**Kick-off memo: camera quadcopter with guards**

Retail customers want a small camera quadcopter for beginners, flown indoors from a phone. They return current ones after the first collision or worn-out motor. We plan 100,000 a year.

**What it must do**
- Send pictures by 2.4 GHz Wi-Fi and record on a microSD card (11 x 15 x 1 mm).
- From 3 m up and 3 m away, get a standing person fully in the picture.
- Hold its place indoors with hands off the phone.
- Fly for 8 minutes on a 3.7 V supply, at an average of 18 W.
- Still be able to climb near the end of the charge.

**Limits**
- With guards fitted: no more than 220 x 220 mm, and 50 mm high, to suit the shelf box.
- Ready to fly: under 100 g.

**Use and abuse**
- Drifting into a flat wall from any side must not bring the rotors into contact with it.
- It should survive a 1 m fall onto a wooden floor.
- It is used and charged indoors, at 10 to 35 °C.
- Charging is by a standard micro USB lead.
- The owner changes the battery by hand, without tools.
- A service desk must be able to change a motor, rotor or guard with hand tools.

**Who makes it**
We are a moulder of small plastic parts with our own board line. Our presses take moulds with at most two side actions. Final assembly is by hand at benches, so pieces must find their own place and left and right rotors must be easy to tell apart.

**Design reasoning**

**1. What the flight asks for**

I design for 88 g ready to fly, so each rotor carries 22 g in hover. The other load cases are a 1 m fall, 0.088 x 9.81 x 1 = 0.86 J, possibly on one corner, and a hand knock, which I take as 10 N at a motor.

**2. Four direct-driven 66 mm propellers**

- Each propeller sits on the 1 mm shaft of an 8.5 x 20 mm coreless brushed motor. The rotors stand 101 mm apart in a square.
- Hovering takes about 1.4 mN·m at a little over 17,000 rpm; the motor is rated at 1.5. Full throttle takes its peak of 2.1 mN·m at 20,700 rpm and should lift 32 g. That gives 4 x 32 / 88 = 1.45 times the weight at 3.7 V.
- A 90 mm propeller would also fit the box and waste less power. At equal thrust its torque grows with diameter, to 1.4 x 90 / 66 = 1.9 mN·m in hover. That is over the rating, so it needs four gear pairs or larger, heavier motors. The model has neither yet, so the 18 W target is missed.
- The motor's own bushes carry the rotor. No other bearing is needed. Hover leaves only 1.5 / 1.4 = 1.07 times the estimated torque, so the life of brushes and bushes isn't shown. It must be measured in long hover runs; if they wear early, the new drive must ask less torque of the motor.

**3. A cell that favours climbing over minutes**

The cell is a 650 mAh lithium polymer pouch of 16 g. Hovering draws about 6.4 A, so it lasts 0.65 / 6.4 h = 6 minutes. Eight minutes need at least 850 mAh and about 5 g more. I estimate full thrust on a nearly spent cell at 1.15 times the weight; the larger cell's weight alone would cut that to 1.09. I keep the smaller cell, which leaves the 8 minutes unmet until the drive changes. To reach 18 W and 8 minutes, the propellers must grow to at least 92 mm on gear pairs. The electronics still draw up to 2.3 W, so size alone gives (24 - 2.3) x 66 / 92 + 2.3 = 17.9 W; whether motors that turn faster on less current make up for the gear losses and the added weight must be worked out and then tested, and room for the guards worked out.

**4. Separate truss arms**

- A one-piece frame would save eight screws, but one broken arm would scrap the whole frame. Separate arms also let me use PA6-GF30 only where stiffness matters.
- A single 3.4 x 3.3 mm beam, 45 mm long, would see 6 x 450 / (3.4 x 3.3²) = 73 MPa from the 10 N knock. A truss with at least 10 mm between the middles of spine and chords near the body turns the same moment into at most about 450 / 10 = 45 N along its members, and lets the downwash through.
- Each arm has an upper spine, two lower chords and four struts. Two screws and a keyed foot hold it to the chassis.
- The motor is pressed 10 mm into a slit pod. Three ribs, 8.36 mm across, grip the 8.5 mm can. I expect it to slide at about 40 N, far above the 0.31 N thrust, yet a worn motor can be pushed out. Glue would prevent that.

**5. Battery above the deck, board below**

- With the board underneath, its downward camera and power switch face the belly directly. A battery in the belly would block both.
- The chassis deck is 0.9 mm thick. The battery slides in over it from the rear, with about 0.2 mm of play a side, onto three blades. A battery on a loose lead would need finger room for its plug.
- A sprung latch hooks 0.8 mm behind a lip in the canopy. Thumb pad and pull loop lie together at the tail.
- The case is flame-retardant PC-ABS because it encloses a lithium cell.

**6. Two guards around the outside**

- Each guard serves the two rotors on one side. The two rails total about 565 mm; four full rings of 42 mm radius would need 1,056 mm. At 7.1 mm² of polycarbonate, that is 5 g against 9 g.
- The rail is a T section. Collars with an 8.2 mm bore spring onto the motor cans above the pods.
- A flat wall meets the rail at least 9.8 mm before a blade tip: 42.9 mm from the rotor axis against 33.1.

**7. A fixed camera, tilted down 22°**

From 3 m up and 3 m away, a person's feet lie 45° below level. A level camera with a 78.5° vertical field sees only 39° down. Tilted 22° it sees 61° down, without a gimbal's mass. The lower shell cradles it, and ribs in the canopy shut it in.

**8. A canopy that needs the battery out**

Four tabs hold the canopy. The front pair pulls off; the rear pair locks and is pushed open from the empty battery bay. The battery is therefore out whenever the canopy comes off.

**9. Current, heat and leads**

- A throttle step may draw 13 A. The pack has a 15 A fuse, and its protection opens at 16 A or more.
- At steady full throttle each motor draws 2.6 A through a 3 A plug. A throttle step briefly takes about (13 - 0.6) / 4 = 3.1 A; the plug's maker must confirm this, or the processor must ramp the throttle more slowly. The processor stops all four motors if one is blocked.
- Two 0.7 mm leads a motor climb through the pod's slit, run under the spine and drop through the foot to the board. Nibs 1.3 mm apart pinch them.
- The camera's flat cable has a service loop, and the antenna lead has slack, so both plug in before the shells close.
- The 1 W processor passes heat through a pad to its shield. Ten chassis vents let air past.

**Making it**

- Injection moulded, since 100,000 a year carries hard tooling: chassis (PC-ABS); canopy, lower shell and button (ABS); eyes and guards (PC); arms (PA6-GF30); propellers (PA6); battery case and latch (PC-ABS V0).
- The canopy mould needs two side actions and the lower shell one. Core pins through the deck form the chassis barbs without any.
- Shield: stamped nickel silver. Landing pads: pressed rubber. Foams, tape and thermal pad: die cut.
- Boards: FR4, placed and reflowed on our line.
- Bought: motors, cell, cameras, processor, antenna, connectors, switch and 14 thread-forming screws.

**Putting it together**

1. Reflow the main board, stick on the thermal pad and solder the shield by iron.
2. Press the motors into the arms and lay in their leads.
3. Push the arms up into the chassis; drive two screws each.
4. Fit the barometer foam and board; plug in the motors.
5. Fit antenna and button in the lower shell, plug in the antenna, screw on the shell and push in the landing pads.
6. Plug in the camera, lay it in its cradle and snap on the canopy with its eyes cemented in.
7. Weld the latch to the bare lid, build the pack, weld its rim and slide it in.
8. Push on the guards, then the propellers. Clockwise propellers and arms are grey with one pip, anticlockwise ones black with two.

For service: battery out, canopy off, camera unplugged, lower shell off. The motor plugs are then in reach. A guard comes off after its two propellers. With its landing pad out, an arm comes off by its two screws, and the motor pushes out from below.

**Check against the brief**

| Target | Verdict |
|---|---|
| 220 x 220 x 50 mm | Met: 200 x 187 x 43.5 mm |
| Under 100 g | Met: 88 g |
| 3.7 V supply | Met: one cell |
| 18 W average | Missed: about 24 W in hover |
| 8 minutes | Missed: about 6 minutes |
| Climb near end of charge | To be tested; estimated 1.15 times the weight |
| Person in picture | Met: sees 61° down, 45° needed for the feet; the head is below the camera, and the view reaches 39 - 22 = 17° above level |
| Hold place; Wi-Fi pictures | To be tested; downward camera, inertial sensor and barometer fitted |
| Flat wall | Met at rest: at least 9.8 mm to spare; the guard's flex in a bump is to be tested |
| 1 m fall | To be tested |
| 10 to 35 °C | Charging met once the pack has cooled: it must read 4 to 44 °C; flight to be tested |
| Micro USB, microSD | Met: both open at the tail, the card's slot 12.4 x 1.8 mm for a card of 11 x 1 mm; recording is to be tested |
| Battery without tools | Met: thumb latch and loop |
| Service with hand tools | Met by the order above; the motor's push-out force is to be tested |
| Two side actions | Met: two at most |
| Self-locating pieces | Met for the moulded pieces: keyed feet, spigots and pilot ribs; the antenna and the barometer's foam, which would otherwise be placed by eye, lie against low moulded edges; missed for the shield, which needs legs that enter holes in the board, and for the camera's foam, the cell's tape and the thermal pad, which need a bench template; the buyer must be asked whether a template will do, or these three need printed or sunk marks, as a raised edge under the cell could dent its pouch |
| Rotors easy to tell apart | Met: clockwise propellers and their arms are moulded in grey, the others in black; the pips alone, only 0.2 mm high and black on black, would be easy to miss |
| 100,000 a year | Tooling suits it; bench time to be tested |

Weak spots still to be settled:

- Blade tips turn about 2 mm above the rail, and the rails leave gaps at nose and tail. The guards stop walls, not fingers or thin objects. The new guards must therefore close off the propellers with narrower gaps, unless the buyer agrees to a box that gives 14 years as the least age and warns to keep fingers, hair and eyes away from turning propellers. I have no answer on that yet.
- The climb margin on a spent cell is thin. If it fails the test, the new drive must give more thrust or the cell must sag less.
- At 11 A, a protection switch of 3.5 milliohm loses 11² x 0.0035 = 0.42 W beside the cell. Its temperature at long full throttle must be measured on the first packs.

I still have to draw the new drive, and guards to suit its propellers; the model below has neither. I hold back its release until both are settled.

design.py (build123d, millimetres) builds the pieces and their assembly, and ends with product, the parts list, where each made piece names the folder of its shop programs. Part 1 of 2:

FILE: design.py
"""Palm-sized camera quadcopter with truss arms, two clip-on guards and a slide-in battery.

z is up and the nose points to -y, so the aircraft's left is +x. The shells, the arms and the
battery case share one origin: the floor under the middle of the rotor square.
"""

from functools import cache
from math import acos, cos, degrees, radians, sin, tan

from build123d import *


WALL = 1.0
DRAFT = 0.6  # ribs, bosses and inner walls, degrees
PLAY = 0.1
PAD_CORNER_R = 0.5  # die-cut pads and films
EDGE_T, EDGE_H = 0.6, 0.6  # low edges that the antenna and the barometer's foam lie against

# Thread-forming screws, 1.4 mm
PILOT_D, CLEAR_D, HEAD_ROOM_D = 1.1, 1.6, 3.1
SCREW_D, SCREW_HEAD_D, SCREW_HEAD_H = 1.4, 2.7, 1.15
SCREW_L, BOARD_SCREW_L = 5, 4

# Rotors
ROTOR = 50.5  # from the middle, in x and in y
MOTOR_D, MOTOR_L, MOTOR_TOP = 8.5, 20, 36.2
SHAFT_D, SHAFT_OUT, MOTOR_NOSE_D, MOTOR_NOSE_H = 1.0, 5, 3.0, 0.7
HUB_D, HUB_H, HUB_Z = 4.4, 6.3, 37.2
HUB_BORE_D, HUB_GRIP_D = 1.02, 0.95  # the bore clears the 1 mm shaft, and its three flats grip it
BLADE_Z, BLADE_EDGE, BLADE_CAMBER = 3.1, 0.35, 0.05
BLADE = [  # radius, width seen along the shaft, pitch angle, thickness
    (1.2, 3.2, 30, 1.2), (4.5, 4.8, 29, 1.1), (9, 6.1, 25, 1.0), (14, 7.1, 21, 0.9), (18.5, 7.3, 17, 0.85),
    (23, 7.0, 15, 0.8), (27.5, 6.0, 13, 0.75), (31, 4.9, 11, 0.7), (33, 3.9, 10, 0.65)]
BLADE_ANGLE = 61
CLOCKWISE_PIPS, ANTICLOCKWISE_PIPS = 1, 2
PIP_R, PIP_H, PIP_PITCH, BLADE_PIPS_AT = 0.5, 0.2, 1.2, 4.9

# Guards; heights are measured from the collars' underside
GUARD_Z = 26.2
HEX_R, WAIST_Y, RAIL_END_X = 49.5, 9.0, -10.2
RAIL_Z, RAIL_H, RAIL_T, RAIL_RIB_W, RAIL_RIB_H, RAIL_END_CHAMFER = 8.9, 4.8, 1.2, 2.6, 1.1, 1.2
SPOKE_ANGLE, SPOKE_T, SPOKE_KINK, SPOKE_KINK_H, SPOKE_KINK_R = 30, 1.75, 39, 4.4, 1.5
COLLAR_D, COLLAR_H, COLLAR_BORE_D = 11.2, 5.7, 8.2  # the 8.5 mm can springs the collar open
JAW_D, JAW_ANGLE = 2.0, 132  # from the spoke

# Body levels
BELLY_Z = 0.8
SPLIT_Z = 6.0  # lower shell to chassis, and the main board's top
DECK_UNDER, DECK_Z = 9.3, 10.2
BODY_FRONT, BODY_REAR = -27, 32.3
BODY_HALF, BODY_FLARE = 18.8, 0.018  # half width at y = 0, and its growth toward the nose
AIR_YS, AIR_XS, AIR_W, AIR_H = (-8.1, -3.9, 25.1), (6.6, 14.2), 2.2, 2.6  # vents in the chassis's side and rear walls

# Canopy: the corners of its facets on the +x side
RIDGE, BROW, NOSE = (0, -30, 29.3), (11.9, -29, 25.9), (0, -45.9, 15.6)
FRONT_CORNER, REAR_CORNER = (20.2, -34, 12.1), (19.2, 32.6, 22.0)
RIM_FRONT_Z, RIM_REAR_Z, RIM_NOSE_RISE, BEAK_Z, BEAK_SLOPE = 11.7, 20.5, 0.18, 15.4, 0.43
NOTCH_Y, NOTCH_FRONT_HALF, NOTCH_REAR_HALF = 21, 8.8, 12.5
EYE = [(9.9, -31.5), (7.2, -32.9), (5.4, -38.2), (9.5, -33.7)]
EYE_FLANGE = [(11, -30.3), (7.4, -30.3), (6, -32.4), (4.2, -37.6), (4.2, -39.4), (6, -39.4), (11, -33.8)]
# Its latch tabs: the front pair pilots it and pulls off at about 10 N; the rear pair locks, and is pushed open from the empty battery bay
FRONT_TAB_Y, REAR_TAB_Y, TAB_W, TAB_T, TAB_FOOT_Z, TAB_GAP = -23.7, 24, 5, 0.9, 10.4, 0.15
TAB_PLAYS = {FRONT_TAB_Y: 0.1, REAR_TAB_Y: 0.3}  # fore and aft
BARB_W, BARB_GRIP, BARB_Z, BARB_H, BARB_SLOPE = 2.2, 0.6, 11.45, 1.45, 35
BARB_TIP_Z = BARB_Z + BARB_GRIP * tan(radians(BARB_SLOPE))
RELEASE_W, RELEASE_Z = 4, 14
LIP_HALF, LIP_T, LIP_Z = 4, 1.3, 24.5  # the battery's catch
GUIDE_X, GUIDE_PLAY, GUIDE_END, GUIDE_RAMP = 12.4, 0.3, 30.3, 20  # ribs over the battery, and their lead-in in degrees

# Lower shell
CHIN, CHEEK_TOP, CHEEK_LOW = (6.4, -41.5, 3.7), (19.6, -33.8, 11.6), (19.1, -28, 1.2)
CHIN_TILT, CHIN_TOP_HALF, CHIN_TOP_Z = 22, 2.8, 14.3
LENS_Z, LENS_D, LENS_MOUTH_D, LENS_SUNK = 9.7, 5.2, 6.6, 0.1
CAMERA_W, CAMERA_FRONT, CAMERA_BACK = 8, 4.3, 7.3  # behind the chin's face
CAMERA_FOAM, CAMERA_FOAM_FITTED, CAMERA_STOP, CAMERA_HOOK_X = (5, 6, 2), 1.25, 0.2, 2.9  # the stop stands this far behind the block
CRADLE_STEP_Z, RIBBON_LOOP_YS, RIBBON_LOOP_Z = 12, (-32.9, -30.6), 19
POST_D, POST_SEAT_Z, PILOT_RIB_YS = 5.0, 4.2, (-6, 23)
VENT_XS, VENT_YS, VENT_W, VENT_L = (5.5, 8, 10.5), (-13, 11), 1.2, 9
BUTTON_D, BUTTON_FLANGE_D, BUTTON_GAP, SWITCH_TRAVEL = 7, 8.8, 0.15, 0.25
BUTTON_TRAVEL = BUTTON_GAP + SWITCH_TRAVEL
ANTENNA_Y, ANTENNA_SIZE, ANTENNA_LOOP = -32, (18, 4.5, 0.2), (7, -20, 2.8)

# Arms, on the +x side; end is 1 for a rear arm and -1 for a front one
TRUSS_Z, TRUSS_SLOPE = 13.3, 0.38  # the chords' underside at the motor's axis, and its rise along x
CHORD_W, CHORD_H, STRUT_T, STRUT_FOOT_W, STRUT_TOP_W, STRUT_BLEND = 1.8, 2.6, 1.6, 3.7, 2.9, 1.0
SPINE_ANGLE, SPINE_W, SPINE_H, CHANNEL_W = 49, 3.4, 3.3, 1.75
SPINE_TIP_Z, SPINE_FALL = 26.3, {1: 0.155, -1: 0.24}  # its top at the motor's axis, and its fall toward the body
SPINE_WINDOW_AT, SPINE_WINDOW_L, SPINE_WINDOW_R = 45.7, 3.2, 0.6
SPINE_FLARE_AT, SPINE_FLARE_W = 8.6, 4.8  # where it begins to widen into the pod, and its width at the bore
STRUTS = {  # chord, x of the foot, distance of the top from the motor's axis
    1: [("side", 33.6, 31.7), ("side", 46.2, 18.2), ("corner", 24.7, 30.3), ("corner", 37.2, 17.8)],
    -1: [("side", 33.6, 32.2), ("side", 48.8, 15.2), ("corner", 24.6, 31.6), ("corner", 39.4, 15.0)]}
POD_D, POD_FLARE, POD_SLIT_END, POD_FIN_AT = 11.1, 1.6, 8.6, 7.1
POD_BORE_D, POD_RIBS, POD_RIB_W = 8.36, (80, 180, 280), 1.0  # over the ribs, by their angle from the slit; the 8.5 mm can slides at about 40 N
POD_LEDGE_D, POD_LEDGE_W = 6.6, 1.6
ARM_PIPS_AT = 40  # along x, under the side chord
FOOT_X, FOOT_Y0, FOOT_Y1, FOOT_WING, FOOT_TOE = 15.3, 12.3, 18.3, 1.2, 2.8
NIBS_AT, NIB_D, NIB_GAP = (12, 24, 38), 1.0, 1.3  # they pinch the two 0.7 mm leads
CORNER = {1: (18.8, 29.0), -1: (19.9, -23.3)}
CORNER_D, CORNER_CAP_D, CORNER_CAP_Z, CORNER_SEAT_Z = 5.4, 4.6, 9.9, 3.8
STUD_X, LUG_Y, STUD_PITCH, STUD_D, STUD_Z, STUD_SEAT_Z = 24.1, 3.8, 8, 4.8, 10.3, 8.0
LUG_Z, LUG_WAIST_X, HORN_X, CHORD_ROOT_X, GUSSET_X = 8.2, 26.9, 29.3, 26.6, 35
SIDE_BOSS_D, SIDE_BOSS_Z, SPIGOT_D, SPIGOT_H = 4.4, 2.2, 2.9, 0.7
PAD_D, PAD_STEM_D, PAD_STEM_H = 5.0, 3.4, 1.4

# Battery
CASE_HALF, CASE_FRONT, CASE_Z, LID_Z, CASE_TOP, CASE_WALL = 13.8, -16, 10.3, 19.5, 20.6, 1.1
TUNNEL_X, TUNNEL_T = 13.95, 1.15
TAB_X = TUNNEL_X + TUNNEL_T + TAB_GAP
TRAY_LEAD_IN, LID_LEAD_IN, DECK_LEAD_IN = (0.8, 0.8), (0.4, 0.4), (1.0, 0.4)  # long and high
WELD_RIDGE_W, WELD_RIDGE_H = 0.5, 0.3  # energy directors, which melt away in the weld
CELL_SIZE, CELL_Y, CELL_TAB_X, TAPE_SIZE = (25, 40, 7.2), 10.2, 9, (18, 30, 0.3)
PACK_BOARD_SIZE, PACK_BOARD_R, PACK_BOARD_Y, CONTACT_Z = (24.8, 7.8, 0.8), 0.5, -11.6, 15.45
CONTACT_W, CONTACT_H, CONTACT_PITCH, CONTACT_BLADE = 8, 4.6, 2.5, (0.5, 3, 2.6)
LATCH_HALF, LATCH_END, LATCH_T, LATCH_Z = 5.5, 28.8, 1.2, 24.0
LATCH_FRONT, LATCH_ROOT, LATCH_KNEE, LATCH_ROOT_T, LATCH_PEGS = -10, -1, 5, 2.3, [(-3, -4), (3, -4)]
CATCH_Y, CATCH_Z, LATCH_SWING = 19.15, 25.3, 4  # 0.8 behind the lip; the thumb draws it 1.4 down
LOOP_Y, LOOP_HALF, LOOP_END, LOOP_END_HALF, LOOP_END_Z, LOOP_END_T = 29.4, 4.9, 37.8, 2.9, 22.8, 1.9
BATTERY_TRAVEL = 50

# Main board and what it carries
BOARD_HALF, BOARD_FRONT, BOARD_REAR, BOARD_T, BOARD_R = 14.5, -29.5, 31, 0.8, 2
BOARD_Z = SPLIT_Z - BOARD_T
BOARD_HOLE_D, BOARD_BOSS_D = 1.7, 3.2
BOARD_SCREWS = [(-12, LUG_Y), (12, LUG_Y)]
SHELL_SCREWS = [(-11.8, -24), (11.8, -24), (-10.8, 27.8), (10.8, 27.8)]
PROCESSOR_AT, PROCESSOR_W, PROCESSOR_H, THERMAL_PAD_W, THERMAL_PAD_T = (0, 13.5), 10, 0.85, 8, 1.0
SHIELD_W, SHIELD_H, SHIELD_T, SHIELD_R, SHIELD_SKIRT = 17.4, 1.9, 0.2, 0.2, 15
SHIELD_GAP, SHIELD_TIE, SHIELD_VENT_D, SHIELD_VENT_AT = 3.6, 7.7, 1.5, 5.5
FLOW_AT, FLOW_W, FLOW_H, FLOW_LENS_D = (0, 0), 6, 3.8, 4
BAROMETER_AT, BAROMETER_FOAM = (-8, -1.5), (5, 5, 3.2)
SWITCH_AT, SWITCH_H = (0, 11.5), 1.6
USB_AT, USB_MOUTH, USB_OPENING = (0, 28.5), 3.4, 8.2
CARD_AT, CARD_SLOT, NAIL_NOTCH = (0, 23), (12.4, 1.8), (8, 3.5)  # the card ends 1 short of a USB plug's body
CAMERA_SOCKET_AT, CAMERA_NOTCH_HALF, CAMERA_NOTCH_Y, ANTENNA_SOCKET_AT = (0, -24.8), 7, -24.3, (-2.4, -26)
CONNECTOR_AT, CONNECTOR_SIZE = (0, -18.1), (9, 4)
MOTOR_SOCKET_X, LEAD_Y, LEAD_D = 10.4, (FOOT_Y0 + FOOT_Y1) / 2, 0.7

UP = (Align.CENTER, Align.CENTER, Align.MIN)
DOWN = (Align.CENTER, Align.CENTER, Align.MAX)
SIDES = (1, -1)
CORNERS = [(side * x, y) for x, y in CORNER.values() for side in SIDES]
STUDS = [(side * STUD_X, LUG_Y + end * STUD_PITCH / 2) for end in SIDES for side in SIDES]
ROTORS = {"front left": (1, -1), "rear right": (-1, 1), "front right": (-1, -1), "rear left": (1, 1)}  # two clockwise, two anticlockwise


# Sketches and planes

def level(z):
    return Plane.XY.offset(z)


def anticlockwise(points):
    area = sum(a[0] * b[1] - a[1] * b[0] for a, b in zip(points, [*points[1:], points[0]]))
    return points if area > 0 else points[::-1]


def outline(points, plane=Plane.XY):
    with BuildSketch(plane) as sketch:
        Polygon(*anticlockwise(points), align=None)
    return sketch.sketch


def oblong(x0, x1, y0, y1, z):
    return outline([(x0, y0), (x1, y0), (x1, y1), (x0, y1)], level(z))


def discs(places, d, z):
    with BuildSketch(level(z)) as sketch:
        with Locations(*places):
            Circle(d / 2)
    return sketch.sketch


def polar(radius, angle):
    return Vector(radius * cos(radians(angle)), radius * sin(radians(angle)))


def both_sides(points):
    return points + [(-x, y) for x, y in reversed(points) if x]


def facet(a, b, c, inside):
    """The plane through three corners, facing away from a point inside."""
    a = Vector(a)
    normal = (Vector(b) - a).cross(Vector(c) - a)
    return Plane(a, z_dir=normal if normal.dot(a - Vector(inside)) > 0 else -normal)


def height(plane, x, y):
    n, o = plane.z_dir, plane.origin
    return o.Z - (n.X * (x - o.X) + n.Y * (y - o.Y)) / n.Z


def faceted(planes, inset, rear):
    """The symmetric solid that lies inset behind all these planes."""
    with BuildPart() as solid:
        extrude(oblong(0, 30, -60, rear, -10), 50)
        for plane in planes:
            split(bisect_by=plane.offset(-inset), keep=Keep.BOTTOM)
        mirror(about=Plane.YZ)
    return solid.part


def bar(points, top, depth):
    """A sloping truss member: its outline seen from above, drafted, between its top plane and depth under it."""
    heights = [height(top, *p) for p in points]
    with BuildPart() as member:
        extrude(outline(points, level(min(heights) - depth - 1)), max(heights) - min(heights) + depth + 2, taper=DRAFT)
        split(bisect_by=top, keep=Keep.BOTTOM)
        split(bisect_by=Plane(top.origin - (0, 0, depth), z_dir=top.z_dir), keep=Keep.TOP)
    return member.part


def half_width(y):
    return BODY_HALF - BODY_FLARE * y


def rim_z(y):
    """Height of the canopy's lower edge along the body's side."""
    return RIM_FRONT_Z + (RIM_REAR_Z - RIM_FRONT_Z) * (y - FRONT_CORNER[1]) / (REAR_CORNER[1] - FRONT_CORNER[1])


def chin_y(z):
    return CHIN[1] - (z - CHIN[2]) * tan(radians(CHIN_TILT))


LENS = Plane((0, chin_y(LENS_Z), LENS_Z), x_dir=(1, 0, 0), z_dir=(0, -cos(radians(CHIN_TILT)), -sin(radians(CHIN_TILT))))
BELLY_SLOPE = facet(CHIN, (0, *CHIN[1:]), CHEEK_LOW, inside=(0, 0, SPLIT_Z))
TRUSS = Plane((ROTOR, 0, TRUSS_Z), z_dir=(-TRUSS_SLOPE, 0, 1))


def behind_lens(up, depth):
    """y and z of a point in the front camera's frame."""
    point = LENS.from_local_coords((0, up, -depth))
    return point.Y, point.Z


# The skin

@cache
def canopy_form(inset=0, rear=REAR_CORNER[1]):
    skirt_foot = Vector(REAR_CORNER) + (0.05, 0, -2)
    corners = [(RIDGE, BROW, REAR_CORNER), (BROW, REAR_CORNER, FRONT_CORNER), (RIDGE, BROW, NOSE),
               (BROW, FRONT_CORNER, NOSE), (REAR_CORNER, FRONT_CORNER, skirt_foot)]
    return faceted([facet(*c, inside=(0, 0, 15)) for c in corners], inset, rear)


@cache
def belly_form(inset=0):
    chin_top = (CHIN_TOP_HALF, chin_y(CHIN_TOP_Z), CHIN_TOP_Z)
    side = [(half_width(y), y, SPLIT_Z) for y in (BODY_FRONT, BODY_REAR)]
    corners = [(*side, Vector(side[0]) - (0.15, 0, 5)), (chin_top, CHIN, CHEEK_TOP), (CHIN, CHEEK_TOP, CHEEK_LOW)]
    planes = [facet(*c, inside=(0, 0, SPLIT_Z)) for c in corners]
    planes += [LENS, BELLY_SLOPE, Plane((0, 0, BELLY_Z), z_dir=(0, 0, -1)), Plane((0, BODY_REAR, SPLIT_Z), z_dir=(0, 1, -0.03))]
    relief = CORNER_D + 0.6 + 2 * inset
    with BuildPart() as form:
        add(faceted(planes, inset, BODY_REAR + 5))
        with BuildSketch():  # room for the arms' corner bosses
            with Locations(*[(side * CORNER[-1][0], CORNER[-1][1]) for side in SIDES]):
                Circle(relief / 2)
            with Locations(*[(side * CORNER[1][0], CORNER[1][1] + 3) for side in SIDES]):
                SlotCenterToCenter(6, relief, rotation=90)
        extrude(amount=DECK_UNDER, taper=1, mode=Mode.SUBTRACT)
    return form.part


@cache
def over_rim():
    """All that lies above the seam between the canopy and the black body."""
    corner = FRONT_CORNER[1]
    with BuildPart() as room:
        extrude(outline([(60, rim_z(60)), (corner, RIM_FRONT_Z), (-70, RIM_FRONT_Z + (corner + 70) * RIM_NOSE_RISE), (-70, 60), (60, 60)], Plane.YZ), 50, both=True)
        extrude(outline(both_sides([(0, BEAK_Z), (10, BEAK_Z - 10 * BEAK_SLOPE)]), Plane.XZ.offset(40)), 20, mode=Mode.SUBTRACT)
    return room.part


# Arms

def motor_axis(end):
    return Vector(ROTOR, end * ROTOR)


def spine_way(end):
    """From the motor toward the body."""
    return Vector(-cos(radians(SPINE_ANGLE)), -end * sin(radians(SPINE_ANGLE)))


def on_spine(end, along, across=0):
    """A point of the spine seen from above; across is positive toward the corner chord."""
    way = spine_way(end)
    point = motor_axis(end) + way * along + Vector(way.Y, -way.X) * (end * across)
    return point.X, point.Y


def spine_top(end, under=0):
    return Plane((ROTOR, end * ROTOR, SPINE_TIP_Z - under), z_dir=spine_way(end) * SPINE_FALL[end] + Vector(0, 0, 1))


def spine_outline(end, width, start, inner_x):
    """A strip from the pod that widens into the foot."""
    margin = (SPINE_W - width) / 2
    edges = []
    for across, y in ((width / 2, FOOT_Y1 - margin), (-width / 2, FOOT_Y0 + margin)):
        along = (abs(on_spine(end, 0, across)[1]) - y) / sin(radians(SPINE_ANGLE))
        edges.append([on_spine(end, start, across), on_spine(end, along, across), (inner_x, end * y)])
    return edges[0] + edges[1][::-1]


def chord(end, which):
    """Root, direction, outward normal and length of a lower chord, which meets the pod as a tangent."""
    root = Vector(CORNER[end]) if which == "corner" else Vector(CHORD_ROOT_X, LUG_Y + end * STUD_PITCH / 2)
    hand = end if which == "corner" else -end
    reach, offset = motor_axis(end) - root, (POD_D - CHORD_W) / 2
    length = (reach.length ** 2 - offset ** 2) ** 0.5
    way = (reach * length + Vector(-reach.Y, reach.X) * (hand * offset)).normalized()
    return root, way, Vector(-way.Y, way.X) * hand, length


def chord_edge(end, which, x, across):
    root, way, out, _ = chord(end, which)
    start = root + out * across
    point = start + way * ((x - start.X) / way.X)
    return point.X, point.Y


def chord_bar(end, which):
    root, way, out, length = chord(end, which)
    start = 2
    ends = [root + way * along + out * (across * (CHORD_W + 0.15) / 2) for along, across in ((start, 1), (length, 1), (length, -1), (start, -1))]
    return bar([(p.X, p.Y) for p in ends], Plane(TRUSS.origin + (0, 0, CHORD_H), z_dir=TRUSS.z_dir), CHORD_H)


def strut_bar(end, which, foot_x, along):
    _, way, out, _ = chord(end, which)
    hand = 1 if which == "corner" else -1
    foot = Vector(chord_edge(end, which, foot_x, 0)) + out * (CHORD_W / 2 - 0.15)
    feet = [foot + way * (k * STRUT_FOOT_W / 2) for k in (-1, 1)]
    head = on_spine(end, along, hand * SPINE_W / 2)
    top = facet(*[(p.X, p.Y, height(TRUSS, p.X, p.Y) + CHORD_H) for p in feet], (*head, height(spine_top(end, 0.3), *head)), inside=(*head, 0))
    near, far = along - STRUT_TOP_W / 2, along + STRUT_TOP_W / 2
    heads = [on_spine(end, s, hand * (SPINE_W / 2 + k)) for s, k in ((near - STRUT_BLEND, 0), (near - STRUT_BLEND, -0.4), (far, -0.4))]
    blend = Vector(on_spine(end, near, hand * SPINE_W / 2))
    blend += (feet[1] - blend).normalized() * STRUT_BLEND
    return bar([(p.X, p.Y) for p in (*feet, blend)] + heads, top, STRUT_T / top.z_dir.Z)


def along_spine(end, z):
    """A level plane whose x runs from the motor's axis along the spine."""
    return Plane((ROTOR, end * ROTOR, z), x_dir=spine_way(end), z_dir=(0, 0, 1))


def motor_seat(end):
    """The room for the motor: a drafted bore with three ribs and a lead-in."""
    depth = GUARD_Z - (MOTOR_TOP - MOTOR_L)
    with BuildPart() as seat:
        with Locations(along_spine(end, GUARD_Z).location):
            Cone(MOTOR_D / 2 + 0.03, MOTOR_D / 2 + 0.13, depth, align=DOWN)
            with Locations(*[Location(polar(MOTOR_D / 2, angle), angle) for angle in POD_RIBS]):
                Box(1, POD_RIB_W, depth, align=DOWN, mode=Mode.SUBTRACT)
            Cylinder(POD_BORE_D / 2, depth, align=DOWN)
            Cone(POD_BORE_D / 2 - 0.1, MOTOR_D / 2 + 0.3, 0.7, align=DOWN)
    return seat.part


def pod_slit(end):
    """It opens the pod right up to its rim and runs on into the spine, so that the pod springs open like a collet."""
    with BuildPart() as slit:
        with BuildSketch(along_spine(end, GUARD_Z)):
            SlotOverall(POD_SLIT_END, CHANNEL_W + 0.15, align=(Align.MIN, Align.CENTER))
        extrude(amount=-SPINE_H - WALL, taper=DRAFT)
    return slit.part


def gusset(end):
    """It deepens the side chord where that passes under the lug."""
    y, top = LUG_Y + end * STUD_PITCH / 2, DECK_UNDER
    edges = [chord_edge(end, "side", x, k * (CHORD_W / 2 - 0.03)) for x, k in ((CHORD_ROOT_X, 1), (GUSSET_X, 1), (GUSSET_X, -1), (CHORD_ROOT_X, -1))]
    with BuildPart() as web:
        extrude(outline(edges + [(STUD_X, y + end * 1.5), (STUD_X, y - end * 1.5)], level(top)), SIDE_BOSS_Z + 0.2 - top, taper=DRAFT)
        split(bisect_by=Plane(TRUSS.origin + (0, 0, CHORD_H - PLAY), z_dir=TRUSS.z_dir), keep=Keep.BOTTOM)
        tip = [(GUSSET_X, y, height(TRUSS, GUSSET_X, y) + PLAY) for y in (0, 1)]
        split(bisect_by=facet(*tip, (HORN_X - 1, 0, SIDE_BOSS_Z), inside=(GUSSET_X, 0, 0)), keep=Keep.TOP)
    return web.part


def channel(end):
    """The leads' way under the spine, which also slits the pod and hollows the foot."""
    return bar(spine_outline(end, CHANNEL_W + 0.3, 2, FOOT_X - 1), spine_top(end, WALL), 14)


@cache
def arm(end):
    motor, stud, corner = (ROTOR, end * ROTOR), (STUD_X, LUG_Y + end * STUD_PITCH / 2), CORNER[end]
    wall_x = half_width(end * LEAD_Y)
    ledge_z = MOTOR_TOP - MOTOR_L
    with BuildPart() as part:
        # Truss: two chords, four struts and the spine
        for which in ("side", "corner"):
            add(chord_bar(end, which))
        lap = extrude(oblong(STUD_X - 1, HORN_X + 0.15, LUG_Y, LUG_Y + end * 12, SPLIT_Z), 4, mode=Mode.SUBTRACT)  # it laps under the lug
        for strut in STRUTS[end]:
            add(strut_bar(end, *strut))
        add(bar(spine_outline(end, SPINE_W + 0.15, MOTOR_D / 2, FOOT_X), spine_top(end), SPINE_H))
        add(bar([on_spine(end, along, hand * width / 2) for along, width, hand in (
            (MOTOR_D / 2, SPINE_FLARE_W, 1), (SPINE_FLARE_AT, SPINE_W, 1), (SPINE_FLARE_AT, SPINE_W, -1), (MOTOR_D / 2, SPINE_FLARE_W, -1))], spine_top(end), SPINE_H))
        # Two ribs on the pod, between which the leads climb
        extrude(outline([on_spine(end, *p) for p in ((4, 2.9), (POD_FIN_AT, 2.35), (POD_FIN_AT, -2.35), (4, -2.9))], level(DECK_UNDER)), 17, taper=1.5)
        # Foot that keys into the chassis: its wings hook behind the side wall, its toes bear under the deck
        extrude(oblong(FOOT_X - 0.05, wall_x, end * (FOOT_Y0 - 0.2), end * (FOOT_Y1 + 0.2), SPLIT_Z), 16, taper=DRAFT)
        for reach, tall in ((FOOT_WING, 16), (FOOT_TOE, DECK_UNDER - SPLIT_Z - 0.15)):
            extrude(oblong(FOOT_X + 0.3, wall_x - WALL - 0.45, end * (FOOT_Y0 - reach), end * (FOOT_Y1 + reach), SPLIT_Z), tall, taper=DRAFT)
        split(bisect_by=spine_top(end), keep=Keep.BOTTOM)
        # Motor pod, which flares toward the chords
        with Locations((*motor, DECK_UNDER)):
            Cone(POD_D / 2 + 0.2, POD_D / 2, GUARD_Z - DECK_UNDER, align=UP)
        with Locations((*on_spine(end, POD_FLARE), DECK_UNDER)):
            Cone(POD_D / 2 - 0.3, POD_D / 2 - POD_FLARE - 0.2, 13, align=UP)
        split(bisect_by=TRUSS, keep=Keep.TOP)
        add(motor_seat(end), mode=Mode.SUBTRACT)
        with BuildSketch(along_spine(end, ledge_z)):  # three ledges stop the can
            Circle(MOTOR_D / 2 + 0.03)
            with Locations(*[Location(polar(POD_LEDGE_D / 2, angle), angle) for angle in POD_RIBS]):
                Rectangle(2, POD_LEDGE_W, align=(Align.MIN, Align.CENTER), mode=Mode.SUBTRACT)
        extrude(amount=-WALL, mode=Mode.SUBTRACT)
        with Locations((*motor, ledge_z - WALL)):
            Cone(MOTOR_D / 2 + 0.13, MOTOR_D / 2 + 0.03, 7, align=DOWN, mode=Mode.SUBTRACT)
        # Cable channel under the spine, with nibs that hold the leads
        add(channel(end), mode=Mode.SUBTRACT)
        add(pod_slit(end), mode=Mode.SUBTRACT)
        for along in NIBS_AT:
            nibs = discs([on_spine(end, along, hand * (NIB_GAP + NIB_D) / 2) for hand in SIDES], NIB_D, height(spine_top(end, WALL / 2), *on_spine(end, along)))
            add(split(extrude(nibs, -SPINE_H, taper=DRAFT, mode=Mode.PRIVATE), spine_top(end, SPINE_H - 0.2), mode=Mode.PRIVATE))
        with BuildSketch(along_spine(end, DECK_Z)):
            with Locations((SPINE_WINDOW_AT, 0)):
                RectangleRounded(SPINE_WINDOW_L, CHANNEL_W, SPINE_WINDOW_R, align=(Align.MIN, Align.CENTER))
        extrude(amount=15, mode=Mode.SUBTRACT)
        # Corner boss, which takes the chassis's spigot, a screw from below and a landing pad
        with Locations((*corner, BELLY_Z)):
            Cone(CORNER_D / 2 + 0.05, CORNER_D / 2 - 0.05, SPLIT_Z - BELLY_Z, align=UP)
            Cylinder(HEAD_ROOM_D / 2, CORNER_SEAT_Z - BELLY_Z, align=UP, mode=Mode.SUBTRACT)
            Cylinder(CLEAR_D / 2, SPLIT_Z, align=UP, mode=Mode.SUBTRACT)
        extrude(discs([corner], SPIGOT_D + 0.3, SPLIT_Z), -SPIGOT_H, mode=Mode.SUBTRACT)
        # Gusset under the side lug, with its boss and spigot
        add(gusset(end) - lap)
        with Locations((*stud, SPLIT_Z)):
            Cone(SIDE_BOSS_D / 2 - 0.1, SIDE_BOSS_D / 2, SPLIT_Z - SIDE_BOSS_Z, align=DOWN)
            Cone(SPIGOT_D / 2, SPIGOT_D / 2 - 0.1, SPIGOT_H, align=UP)
        extrude(discs([stud], PILOT_D + 0.04, SPLIT_Z + SPIGOT_H), SIDE_BOSS_Z - SPLIT_Z - SPIGOT_H, taper=DRAFT, mode=Mode.SUBTRACT)
    return part.part


def marked_arm(end, pips):
    first, way = Vector(chord_edge(end, "side", ARM_PIPS_AT, 0)), chord(end, "side")[1]
    with BuildPart() as part:
        add(arm(end))
        with Locations(*[(p.X, p.Y, height(TRUSS.offset(PIP_R - PIP_H), p.X, p.Y)) for p in (first + way * (n * PIP_PITCH) for n in range(pips))]):
            Sphere(PIP_R)
    return part.part


def make_front_left_arm():
    return marked_arm(-1, CLOCKWISE_PIPS)


def make_rear_left_arm():
    return marked_arm(1, ANTICLOCKWISE_PIPS)


def make_front_right_arm():
    return mirror(marked_arm(-1, ANTICLOCKWISE_PIPS), Plane.YZ)


def make_rear_right_arm():
    return mirror(marked_arm(1, CLOCKWISE_PIPS), Plane.YZ)


def make_landing_pad():
    with BuildPart() as pad:
        Cylinder(PAD_D / 2, BELLY_Z, align=UP)
        fillet(pad.edges().sort_by(Axis.Z)[0], 0.4)
        Cylinder(PAD_STEM_D / 2, BELLY_Z + PAD_STEM_H, align=UP)
        chamfer(pad.edges().sort_by(Axis.Z)[-1], 0.3)
    return pad.part


# Body

def body_plan(inset, front, z):
    rear = BODY_REAR - inset
    return outline(both_sides([(half_width(front) - inset, front), (half_width(rear) - inset, rear)]), level(z))


def foot_slots():
    """Where the arms' feet come up through the chassis, on the +x side."""
    return [oblong(TUNNEL_X + TUNNEL_T + 0.05, BODY_HALF + 3, end * (FOOT_Y0 - 0.35), end * (FOOT_Y1 + 0.35), SPLIT_Z - 0.5) for end in SIDES]


def wing_slots():
    """Where the feet's wings pass the deck."""
    return [oblong(TUNNEL_X + TUNNEL_T + 0.05, half_width(end * LEAD_Y) - WALL - 0.3, end * (FOOT_Y0 - FOOT_WING - 0.2), end * (FOOT_Y1 + FOOT_WING + 0.2), DECK_UNDER) for end in SIDES]


def lug_sketch():
    with BuildSketch(level(SPLIT_Z)) as lug:
        with BuildLine():
            outer = [chord_edge(end, "side", HORN_X, CHORD_W / 2) for end in SIDES]
            ThreePointArc(outer[0], (LUG_WAIST_X, LUG_Y), outer[1])
            horns = [[chord_edge(end, "side", HORN_X, -CHORD_W / 2), (STUD_X + 2, LUG_Y + end * 6), (STUD_X, LUG_Y + end * 4.2), (BODY_HALF - 0.6, LUG_Y + end * 4.2)] for end in SIDES]
            Polyline(outer[0], *horns[0], *horns[1][::-1], outer[1])
        make_face()
    return lug.sketch


def barb_windows(z):
    x = TUNNEL_X + TUNNEL_T - 0.1
    return [oblong(x, x + 1.3, y - BARB_W / 2 - 0.1, y + BARB_W / 2 + 0.1, z) for y in TAB_PLAYS]


def barb(y, root_z, tip_z):
    """Its underside runs from root_z to tip_z. It is ramped above, and narrower at its tip, so that it finds the tab's window."""
    root, tip = TAB_X - BARB_GRIP, TAB_X + BARB_GRIP
    with BuildPart() as part:
        extrude(outline([(root, root_z), (tip, tip_z), (tip, BARB_TIP_Z + PLAY), (root, 2 * (BARB_Z + BARB_H - PLAY) - BARB_TIP_Z)], Plane.XZ.offset(-y)), BARB_W / 2, both=True)
        side = [(root, BARB_W / 2), (TAB_X + PLAY, BARB_W / 2), (tip, BARB_W / 2 - 0.25)]
        extrude(outline([(x, y + half) for x, half in side] + [(x, y - half) for x, half in side[::-1]], level(DECK_Z)), 5, mode=Mode.INTERSECT)
    return part.part


def lead_in(y, z, size, way, up, half):
    """The wedge that bevels an edge which runs across at y and z; way and up point into the piece."""
    return extrude(outline([(y - way * size[0], z + 2 * up * size[1]), (y + 2 * way * size[0], z - up * size[1]), (y - way * size[0], z - up * size[1])], Plane.YZ), half, both=True, mode=Mode.PRIVATE)


def chassis_vents(margin=0, reach=WALL):
    """On the +x side."""
    half = AIR_W / 2 + margin
    return ([oblong(half_width(y) - 1.5 * WALL, half_width(y) + reach, y - half, y + half, SPLIT_Z) for y in AIR_YS] +
            [oblong(x - half, x + half, BODY_REAR - 1.5 * WALL, BODY_REAR + reach, SPLIT_Z) for x in AIR_XS])


def make_chassis():
    tunnel_out = TUNNEL_X + TUNNEL_T
    with BuildPart() as chassis:
        # Side walls, rear wall and deck
        extrude(body_plan(0, BODY_FRONT, SPLIT_Z), RIM_REAR_Z - SPLIT_Z + 1, taper=DRAFT)
        add(over_rim(), mode=Mode.SUBTRACT)
        extrude(body_plan(WALL, BODY_FRONT - 2, SPLIT_Z), DECK_UNDER - SPLIT_Z, taper=DRAFT, mode=Mode.SUBTRACT)
        extrude(body_plan(WALL + 0.2, BODY_FRONT - 2, DECK_Z), 12, taper=-DRAFT, mode=Mode.SUBTRACT)
        extrude(oblong(-TUNNEL_X - 0.5, TUNNEL_X + 0.5, NOTCH_Y, BODY_REAR + 2, DECK_Z), 12, mode=Mode.SUBTRACT)
        extrude(oblong(USB_AT[0] - USB_OPENING / 2, USB_AT[0] + USB_OPENING / 2, USB_AT[1], BODY_REAR + 1, SPLIT_Z), DECK_UNDER - SPLIT_Z, taper=DRAFT, mode=Mode.SUBTRACT)
        add(lead_in(BODY_REAR, DECK_Z, DECK_LEAD_IN, -1, -1, TUNNEL_X - PLAY), mode=Mode.SUBTRACT)
        split(bisect_by=Plane.YZ)
        # Battery tunnel: its walls carry the canopy, two stubs stop the battery
        wall = extrude(oblong(TUNNEL_X, tunnel_out, BODY_FRONT + 1, BODY_REAR - 0.05, DECK_Z), 14, taper=DRAFT - 0.1, mode=Mode.PRIVATE)
        add(wall & canopy_form(WALL))
        extrude(oblong(7, TUNNEL_X + 0.5, CASE_FRONT - 1.05, CASE_FRONT + 0.07, DECK_Z), 6, taper=DRAFT)
        # Barbs for the canopy's tabs, each over a window in the deck
        for window in barb_windows(DECK_UNDER):
            extrude(window, BARB_TIP_Z - DECK_UNDER, mode=Mode.SUBTRACT)
        add(barb(FRONT_TAB_Y, 2 * BARB_Z - BARB_TIP_Z, BARB_TIP_Z))
        add(barb(REAR_TAB_Y, BARB_Z + PLAY, BARB_Z + PLAY))
        # Notch in the tunnel's wall, through which a screwdriver pushes the rear tab off its barb
        extrude(oblong(TUNNEL_X - 0.5, tunnel_out + 0.5, REAR_TAB_Y - RELEASE_W / 2, REAR_TAB_Y + RELEASE_W / 2, RELEASE_Z), 12, taper=-1, mode=Mode.SUBTRACT)
        # Vents into the room over the board: in at the sides, past the shield, and out at the tail, where one shows the charge lamp
        for vent in chassis_vents():
            extrude(vent, AIR_H, taper=3, mode=Mode.SUBTRACT)
        # Slots for the arms' feet, between ribs that tie the side wall to the tunnel
        for y in (end * y for end in SIDES for y in (FOOT_Y0 - FOOT_WING - 0.85, FOOT_Y1 + FOOT_WING + 0.85)):
            extrude(oblong(tunnel_out - 0.4, half_width(y) - WALL / 2, y - 0.55, y + 0.55, DECK_Z), rim_z(y) - DECK_Z - 0.5, taper=DRAFT)
        for slot in foot_slots():
            extrude(slot, 16, taper=DRAFT, mode=Mode.SUBTRACT)
        for slot in wing_slots():
            extrude(slot, DECK_Z - DECK_UNDER, mode=Mode.SUBTRACT)
        # Side lug, and three ribs that lead its load into the deck
        for y, x in ((LUG_Y, BOARD_SCREWS[1][0] + 1), (LUG_Y - 3.6, BOARD_HALF), (LUG_Y + 3.6, BOARD_HALF)):
            extrude(oblong(x, half_width(y) - WALL / 2, y - 0.5, y + 0.5, DECK_UNDER), SPLIT_Z + 0.2 - DECK_UNDER, taper=DRAFT)
        extrude(lug_sketch(), LUG_Z - SPLIT_Z, dir=(0, 0, 1))
        # Corner bosses, which lean with the wall, and their spigots
        extrude(discs(CORNER.values(), SPIGOT_D, SPLIT_Z), -SPIGOT_H, taper=5)
        extrude(discs(CORNER.values(), CORNER_CAP_D, SPLIT_Z), CORNER_CAP_Z - SPLIT_Z, dir=(-tan(radians(2 * DRAFT)), 0, 1))
        mirror(about=Plane.YZ)
        # Studs on the side lugs, with their sunken screws
        with Locations(*[(*p, SPLIT_Z) for p in STUDS]):
            Cone(STUD_D / 2 + 0.05, STUD_D / 2 - 0.05, STUD_Z - SPLIT_Z, align=UP)
            Cylinder(SPIGOT_D / 2 + PLAY, SPIGOT_H, align=UP, mode=Mode.SUBTRACT)
        with Locations(*[(*p, STUD_Z) for p in STUDS]):
            CounterBoreHole(CLEAR_D / 2, HEAD_ROOM_D / 2, STUD_Z - STUD_SEAT_Z, STUD_Z - SPLIT_Z)
        # A wider root, two ribs and a pip on the right lug
        extrude(oblong(-21.6, -BODY_HALF + 0.6, LUG_Y - 5.2, LUG_Y + 5.2, SPLIT_Z), LUG_Z - SPLIT_Z)
        for _, y in STUDS[1::2]:
            extrude(oblong(-STUD_X + 2, -BODY_HALF + 0.6, y - 0.5, y + 0.5, SPLIT_Z), LUG_Z - SPLIT_Z + 1.2, taper=DRAFT)
        extrude(discs([(-21, LUG_Y - 0.5)], 2, LUG_Z), 0.6, taper=10)
        extrude(discs(CORNERS, PILOT_D + 0.04, SPLIT_Z - SPIGOT_H), DECK_UNDER - SPLIT_Z + SPIGOT_H, taper=DRAFT, mode=Mode.SUBTRACT)
        # Bosses for the main board and the lower shell
        with Locations(*[(*p, SPLIT_Z) for p in BOARD_SCREWS + SHELL_SCREWS]):
            Cone(BOARD_BOSS_D / 2 - 0.05, BOARD_BOSS_D / 2 + 0.05, DECK_UNDER - SPLIT_Z, align=UP)
            Cone(PILOT_D / 2 + 0.02, PILOT_D / 2 - 0.025, DECK_Z - SPLIT_Z, align=UP, mode=Mode.SUBTRACT)
        # Window for the battery connector and its blades, and a buttress that takes the battery's push
        half, back, face = CONNECTOR_SIZE[0] / 2, CONNECTOR_AT[1] - CONNECTOR_SIZE[1] / 2 - 0.2, CONNECTOR_AT[1] + CONNECTOR_SIZE[1] / 2 + 0.2
        for window in (oblong(-half - 0.3, half + 0.3, back, face, DECK_UNDER), oblong(-CONTACT_PITCH - 0.6, CONTACT_PITCH + 0.6, back, face + CONTACT_BLADE[1] + 0.2, DECK_UNDER)):
            extrude(window, DECK_Z - DECK_UNDER, mode=Mode.SUBTRACT)
        extrude(oblong(-half, half, back - 1.1, back, DECK_Z), CONTACT_Z + 1 - DECK_Z, taper=DRAFT)
        for side in SIDES:
            extrude(oblong(side * (half - 2), side * (half - 1), CAMERA_NOTCH_Y + 0.3, back - 0.5, DECK_Z), CONTACT_Z - DECK_Z, taper=DRAFT)
        # Notch through which a fingernail works the camera socket's lock
        extrude(oblong(-CAMERA_NOTCH_HALF, CAMERA_NOTCH_HALF, BODY_FRONT - 1, CAMERA_NOTCH_Y, DECK_UNDER), DECK_Z - DECK_UNDER, mode=Mode.SUBTRACT)
        # Low edges under the deck, before the barometer's foam and at its right
        x, y = (at - size / 2 - PLAY for at, size in zip(BAROMETER_AT, BAROMETER_FOAM))
        for edge in (oblong(x - EDGE_T, x, y + 1, y + 4, DECK_UNDER), oblong(x + 1, x + 4, y - EDGE_T, y, DECK_UNDER)):
            extrude(edge, -EDGE_H, taper=DRAFT)
    return chassis.part


def lens_hole():
    with BuildPart() as hole:
        with Locations(LENS.location):
            Cone(LENS_D / 2 + 0.05, LENS_MOUTH_D / 2, WALL, align=DOWN)
    return hole.part


def make_lower_shell():
    with BuildPart() as shell:
        add(belly_form())
        add(belly_form(WALL), mode=Mode.SUBTRACT)
        add(over_rim(), mode=Mode.SUBTRACT)
        extrude(oblong(-30, 30, BODY_FRONT - PLAY, 40, SPLIT_Z), 30, taper=-1, mode=Mode.SUBTRACT)
        # Front camera: its opening, and a cradle of two ribs that flank the barrel and seat the block's front and underside
        seat = extrude(outline([(-6, -CAMERA_W / 2), (6, -CAMERA_W / 2), (6, 10), (-6, 10)], LENS.offset(-CAMERA_FRONT)), -8, mode=Mode.PRIVATE)
        seat_top = behind_lens(CAMERA_W / 2 - 0.5, CAMERA_FRONT)
        for side in SIDES:
            rib = extrude(oblong(side * LENS_D / 2, side * (LENS_D / 2 + 1.25), NOSE[1], behind_lens(-CAMERA_W / 2, CAMERA_BACK - 0.4)[0], 0), seat_top[1], taper=DRAFT, mode=Mode.PRIVATE)
            shoulder = extrude(oblong(-6, 6, NOSE[1] - 1, seat_top[0] - 1.3, CRADLE_STEP_Z), 4, taper=-3, mode=Mode.PRIVATE)
            add((rib & belly_form(WALL / 2)) - [seat, shoulder])
        add(lens_hole(), mode=Mode.SUBTRACT)
        # Screw posts, which also carry the board's corners
        with Locations(*[(*p, BELLY_Z) for p in SHELL_SCREWS]):
            Cone(POST_D / 2 + 0.1, POST_D / 2, BOARD_Z - BELLY_Z, align=UP)
            Cone(HEAD_ROOM_D / 2 + 0.1, HEAD_ROOM_D / 2, POST_SEAT_Z - BELLY_Z, align=UP, mode=Mode.SUBTRACT)
            Cylinder(CLEAR_D / 2, BOARD_Z, align=UP, mode=Mode.SUBTRACT)
        # Ribs that pilot it in the chassis
        for side in SIDES:
            for y in PILOT_RIB_YS:
                inner = half_width(y) - WALL
                rib = extrude(oblong(side * (inner - 1.6), side * (inner + 0.4), y - 0.55, y + 0.55, BELLY_Z + WALL), SPLIT_Z - BELLY_Z + 0.3, taper=DRAFT, mode=Mode.PRIVATE)
                add(rib - extrude(oblong(side * (inner - PLAY), side * (inner + 1), y - 1, y + 1, SPLIT_Z), 2, taper=-5, mode=Mode.PRIVATE))
        # Low edges before the antenna and at its left end, clear of its lead
        front, left = ANTENNA_Y - ANTENNA_SIZE[1] / 2 - PLAY, ANTENNA_SIZE[0] / 2 + PLAY
        edge_top = height(BELLY_SLOPE.offset(-WALL), 0, front) + EDGE_H
        for edge in (oblong(-7, 7, front - EDGE_T, front, BELLY_Z), oblong(left, left + EDGE_T, ANTENNA_Y - 1.5, ANTENNA_Y + 1.5, BELLY_Z)):
            add(extrude(edge, edge_top - BELLY_Z, taper=DRAFT, mode=Mode.PRIVATE) & belly_form(WALL / 2))
        # Flow camera window, button hole, vents and card slot
        with BuildSketch(level(BELLY_Z)):
            with Locations(FLOW_AT):
                Circle(FLOW_LENS_D / 2 + 0.5)
            with Locations(SWITCH_AT):
                Circle(BUTTON_D / 2 + 0.2)
            with Locations(*[(side * x, y) for side in SIDES for x in VENT_XS for y in VENT_YS]):
                SlotOverall(VENT_L, VENT_W, rotation=90)
        extrude(amount=WALL, mode=Mode.SUBTRACT)
        with Locations((CARD_AT[0], BODY_REAR, BOARD_Z - CARD_SLOT[1])):  # for a microSD card, 11 x 1
            Box(CARD_SLOT[0], 3, 4, align=UP, mode=Mode.SUBTRACT)
        half, front = NAIL_NOTCH[0] / 2, BODY_REAR - NAIL_NOTCH[1]  # a fingernail draws the card out by its ridge
        extrude(outline(both_sides([(half - 1.5, front), (half, front + 1.5), (half, BODY_REAR + 1)])), SPLIT_Z, taper=3, mode=Mode.SUBTRACT)
    return shell.part


def spine_notches():
    """Where the spines pass under the canopy's edge."""
    with BuildPart() as notches:
        for end in SIDES:
            add(bar([(17.3, end * (FOOT_Y0 - 0.5)), (22, end * (FOOT_Y0 - 0.5)), (22, end * (FOOT_Y1 + 0.6)), (17.3, end * (FOOT_Y1 + 0.6))], spine_top(end, -0.15), 6))
        mirror(about=Plane.YZ)
    return notches.part


def tab_windows(length):
    halves = [(y, BARB_W / 2 + play) for y, play in TAB_PLAYS.items()]
    return [extrude(oblong(TAB_X - 0.45, TAB_X - 0.45 + length, y - half, y + half, BARB_Z), BARB_H, mode=Mode.PRIVATE) for y, half in halves]


def camera_room(over, behind):
    """All that lies under and before the front camera's block, with this much room over and behind it."""
    top = CAMERA_W / 2 + over
    return extrude(outline([(-10, -20), (10, -20), (10, top), (-10, top)], LENS.offset(-CAMERA_BACK - behind)), 15, mode=Mode.PRIVATE)


def make_canopy():
    with BuildPart() as canopy:
        add(canopy_form() & over_rim())
        add(canopy_form(WALL, 40), mode=Mode.SUBTRACT)
        add(spine_notches(), mode=Mode.SUBTRACT)
        extrude(outline(both_sides([(NOTCH_FRONT_HALF, NOTCH_Y), (NOTCH_REAR_HALF, REAR_CORNER[1]), (NOTCH_REAR_HALF, 35)]), level(CASE_TOP)), 15, mode=Mode.SUBTRACT)
        split(bisect_by=Plane.YZ)
        extrude(outline(EYE, level(DECK_Z)), 20, mode=Mode.SUBTRACT)
        # Latch tabs, a rib over the battery and the lip that its latch catches
        guide_z = CASE_TOP + GUIDE_PLAY
        ribs = [oblong(TAB_X, TAB_X + TAB_T, y - TAB_W / 2, y + TAB_W / 2, TAB_FOOT_Z) for y in TAB_PLAYS]
        ribs += [oblong(GUIDE_X, GUIDE_X + 0.9, CASE_FRONT + 4, GUIDE_END, guide_z), oblong(-0.5, LIP_HALF, NOTCH_Y - 0.15 - LIP_T, NOTCH_Y - 0.15, LIP_Z)]
        ramp = lead_in(GUIDE_END, guide_z, (1 / tan(radians(GUIDE_RAMP)), 1), -1, 1, TUNNEL_X)
        for rib in ribs:
            add((extrude(rib, 18, taper=-0.5, mode=Mode.PRIVATE) & canopy_form(WALL / 2)) - ramp)
        add(tab_windows(2), mode=Mode.SUBTRACT)
        # A hooked rib on each side shuts the front camera into its cradle, and a finger between them presses on its foam
        for x, over, behind in ((CAMERA_HOOK_X, PLAY, CAMERA_STOP), (-0.45, CAMERA_W, CAMERA_FOAM_FITTED)):
            foot = behind_lens(-CAMERA_FOAM[1] / 2, CAMERA_BACK + behind)
            rib = extrude(oblong(x, x + 0.9, NOSE[1], foot[0] + 1.4, foot[1]), 20, taper=-0.5, mode=Mode.PRIVATE)
            add((rib & canopy_form(WALL / 2)) - camera_room(over, behind))
        mirror(about=Plane.YZ)
    return canopy.part


@cache
def make_left_eye():
    with BuildPart() as eye:
        with BuildSketch(level(DECK_Z)) as window:
            add(outline(EYE))
            offset(amount=-0.04, kind=Kind.INTERSECTION)
        extrude(amount=20)
        add(canopy_form(), mode=Mode.INTERSECT)
        add(extrude(outline(EYE_FLANGE, level(DECK_Z)), 20, mode=Mode.PRIVATE) & canopy_form(WALL))  # cemented flange
        add(canopy_form(2 * WALL), mode=Mode.SUBTRACT)
    return eye.part


def make_right_eye():
    return mirror(make_left_eye(), Plane.YZ)

def make_power_button():
    inside = BELLY_Z + WALL
    with BuildPart() as button:
        with BuildSketch(Plane.XZ):
            Polygon((0, BELLY_Z + 0.1), (BUTTON_D / 2 - 0.3, BELLY_Z + 0.1), (BUTTON_D / 2, BELLY_Z + 0.4), (BUTTON_D / 2, inside), (BUTTON_FLANGE_D / 2, inside),
                    (BUTTON_FLANGE_D / 2, inside + 0.9), (1, inside + 0.9), (0.9, BOARD_Z - SWITCH_H - BUTTON_GAP), (0, BOARD_Z - SWITCH_H - BUTTON_GAP), align=None)
        revolve(axis=Axis.Z)
    return button.part


# Guards and propellers

def rail_path():
    """The rail's outer face seen from above; the origin lies midway between the two motors."""
    apothem = HEX_R * cos(radians(30))
    half = [(RAIL_END_X, ROTOR + apothem), (HEX_R / 2, ROTOR + apothem), (HEX_R, ROTOR), (HEX_R - (ROTOR - WAIST_Y) * tan(radians(30)), WAIST_Y)]
    return half + [(x, -y) for x, y in reversed(half)]


def spoke_plane():
    return Plane((0, ROTOR, 0), x_dir=(cos(radians(SPOKE_ANGLE)), sin(radians(SPOKE_ANGLE)), 0), z_dir=(0, 0, 1))


def make_guard():
    apothem, spoke = HEX_R * cos(radians(30)), spoke_plane()
    rail_under, lean = RAIL_Z - RAIL_H / 2, 0.04
    with BuildPart() as guard:
        # Spoke, which turns up into the rail; it meets the rib at its edge
        with BuildSketch(spoke * Plane.XZ) as side:
            with BuildLine():
                Polyline((apothem - 0.15, RAIL_Z), (apothem - RAIL_RIB_W - 0.15, RAIL_Z), (SPOKE_KINK, SPOKE_KINK_H), (COLLAR_D / 2 - 0.6, COLLAR_H - 0.1), (COLLAR_D / 2 - 0.6, 0.3), (apothem - 5.5, 0.3))
                TangentArc((apothem - 5.5, 0.3), (apothem - 0.15, rail_under - 0.8), tangent=(1, 0))
                Line((apothem - 0.15, rail_under - 0.8), (apothem - 0.15, RAIL_Z))
            make_face()
            fillet(side.vertices().sort_by_distance((SPOKE_KINK, SPOKE_KINK_H))[0], SPOKE_KINK_R)
        extrude(amount=SPOKE_T, both=True)
        extrude(outline([(0, -SPOKE_T / 2), (HEX_R, -SPOKE_T / 2), (HEX_R, SPOKE_T / 2), (0, SPOKE_T / 2)], spoke.offset(RAIL_Z)), -RAIL_Z, taper=DRAFT, mode=Mode.INTERSECT)
        # Collar with two thickened jaws
        with BuildSketch(spoke.offset(COLLAR_H)):
            with BuildLine():
                jaw = polar((COLLAR_BORE_D + JAW_D) / 2, JAW_ANGLE)
                leave = JAW_ANGLE - degrees(acos((COLLAR_D - JAW_D) / (COLLAR_BORE_D + JAW_D)))
                outside = [polar(COLLAR_D / 2, leave), jaw + polar(JAW_D / 2, leave), jaw + polar(JAW_D / 2, JAW_ANGLE + 90), polar(COLLAR_BORE_D / 2, JAW_ANGLE)]
                for points in (outside, [(p.X, -p.Y) for p in outside]):
                    Line(*points[:2])
                    ThreePointArc(*points[1:])
                CenterArc((0, 0), COLLAR_D / 2, -leave, 2 * leave)
                CenterArc((0, 0), COLLAR_BORE_D / 2, -JAW_ANGLE, 2 * JAW_ANGLE)
            make_face()
        extrude(amount=COLLAR_H, dir=(0, 0, -1), taper=DRAFT)
        mirror(about=Plane.XZ)
        # Rail of T section
        path = rail_path()
        half = [(0, 0), (-lean, RAIL_H / 2), (-RAIL_T + lean, RAIL_H / 2), (-RAIL_T, RAIL_RIB_H / 2), (-RAIL_RIB_W, RAIL_RIB_H / 2)]
        section = outline(half + [(u, -v) for u, v in reversed(half[1:])], Plane((*path[0], RAIL_Z), x_dir=(0, 1, 0), z_dir=(1, 0, 0)))
        sweep(section, Wire.make_polygon([(*p, RAIL_Z) for p in path], close=False), transition=Transition.RIGHT)
        for k in SIDES:
            corner = RAIL_Z + k * RAIL_H / 2
            extrude(outline([(RAIL_END_X, corner - k * RAIL_END_CHAMFER), (RAIL_END_X + RAIL_END_CHAMFER, corner), (RAIL_END_X, corner)], Plane.XZ), 2 * ROTOR, both=True, mode=Mode.SUBTRACT)
    return guard.part


def blade_mean(row, share):
    """A point of a blade section's mean line; share runs from -1 at the trailing edge to 1 at the leading edge."""
    _, width, pitch, _ = row
    return share * width / 2, BLADE_Z + share * width / 2 * tan(radians(pitch)) + BLADE_CAMBER * width * (1 - share ** 2)


def blade_section(row):
    fullness = {-1: 0, -0.5: 0.65, 0.2: 1, 0.7: 0.75, 1: 0}
    with BuildSketch(Plane.YZ.offset(row[0])) as section:
        with BuildLine():
            faces = [[Vector(blade_mean(row, share)) + (0, k * (BLADE_EDGE + (row[3] - BLADE_EDGE) * full) / 2) for share, full in fullness.items()] for k in SIDES]
            for points in faces:
                Spline(*points)
            Line(faces[0][0], faces[1][0])
            Line(faces[0][-1], faces[1][-1])
        make_face()
    return section.sketch


def propeller(pips):
    """It lifts when it turns anticlockwise."""
    pip_z = blade_mean(BLADE[1], 0)[1] + BLADE[1][3] / 2 + PIP_H - PIP_R
    with BuildPart() as part:
        Cone(HUB_D / 2 + 0.05, HUB_D / 2 - 0.05, HUB_H, align=UP)
        fillet(part.edges().sort_by(Axis.Z)[-1], 0.6)
        blade = loft([blade_section(row) for row in BLADE])
        add(blade.rotate(Axis.Z, 180))
        with Locations(*[(BLADE_PIPS_AT + n * PIP_PITCH, 0, pip_z) for n in range(pips)]):
            Sphere(PIP_R)
        with BuildSketch():
            Circle(HUB_BORE_D / 2)
            RegularPolygon(HUB_GRIP_D / 2, 3, major_radius=False, mode=Mode.INTERSECT)
        extrude(amount=MOTOR_TOP + SHAFT_OUT - HUB_Z, mode=Mode.SUBTRACT)
        Cone(HUB_BORE_D / 2 + 0.3, HUB_GRIP_D / 2 - 0.05, 0.4, align=UP, mode=Mode.SUBTRACT)
    return part.part


def make_anticlockwise_propeller():
    return propeller(ANTICLOCKWISE_PIPS)


def make_clockwise_propeller():
    return mirror(propeller(CLOCKWISE_PIPS), Plane.XZ)


# Battery

def case_plan(inset, z):
    with BuildSketch(level(z)) as plan:
        with Locations((0, (CASE_FRONT + BODY_REAR) / 2)):
            RectangleRounded(2 * (CASE_HALF - inset), BODY_REAR - CASE_FRONT - 2 * inset, max(1.2 - inset, 0.3))
    return plan.sketch


def make_battery_tray():
    floor = CASE_Z + CASE_WALL
    with BuildPart() as tray:
        extrude(case_plan(0, LID_Z), CASE_Z - LID_Z, taper=DRAFT)
        extrude(case_plan(CASE_WALL, LID_Z), floor - LID_Z, taper=DRAFT, mode=Mode.SUBTRACT)
        add(lead_in(CASE_FRONT, CASE_Z, TRAY_LEAD_IN, 1, 1, CASE_HALF + 1), mode=Mode.SUBTRACT)
        # Slots for the protection board, and a notch for its socket
        for side in SIDES:
            for y in (PACK_BOARD_Y + PLAY, PACK_BOARD_Y - PACK_BOARD_SIZE[2] - PLAY - 1.05):
                extrude(oblong(side * (CASE_HALF - 2.1), side * (CASE_HALF - 0.5), y, y + 1.05, floor), 6.5, taper=DRAFT)
        extrude(oblong(-CONTACT_W / 2 - 2 * PLAY, CONTACT_W / 2 + 2 * PLAY, CASE_FRONT - 1, CASE_FRONT + 1.5, CONTACT_Z - CONTACT_H / 2 - 2 * PLAY), 8, taper=-DRAFT, mode=Mode.SUBTRACT)
        add(tray_weld_ridge())
    return tray.part


def tray_weld_ridge():
    """It stands on the tray's rim as moulded."""
    with BuildPart() as ridge:
        extrude(case_plan((CASE_WALL - WELD_RIDGE_W) / 2, LID_Z), WELD_RIDGE_H, taper=30)
        extrude(case_plan((CASE_WALL + WELD_RIDGE_W) / 2, LID_Z), WELD_RIDGE_H, taper=-30, mode=Mode.SUBTRACT)
        extrude(oblong(-CONTACT_W / 2 - 1, CONTACT_W / 2 + 1, CASE_FRONT - 1, CASE_FRONT + 2, LID_Z), 1, mode=Mode.SUBTRACT)
    return ridge.part


def latch_weld_ridges():
    """They stand under the latch's root as moulded, before and behind the pegs."""
    with BuildPart() as ridges:
        with BuildSketch(level(CASE_TOP)):
            with Locations(*[(0, y) for y in (LATCH_FRONT + 1, (LATCH_FRONT + LATCH_ROOT) / 2 - 0.5, LATCH_ROOT - 1)]):
                Rectangle(2 * LATCH_HALF - 2, WELD_RIDGE_W)
        extrude(amount=WELD_RIDGE_H, dir=(0, 0, -1), taper=30)
    return ridges.part
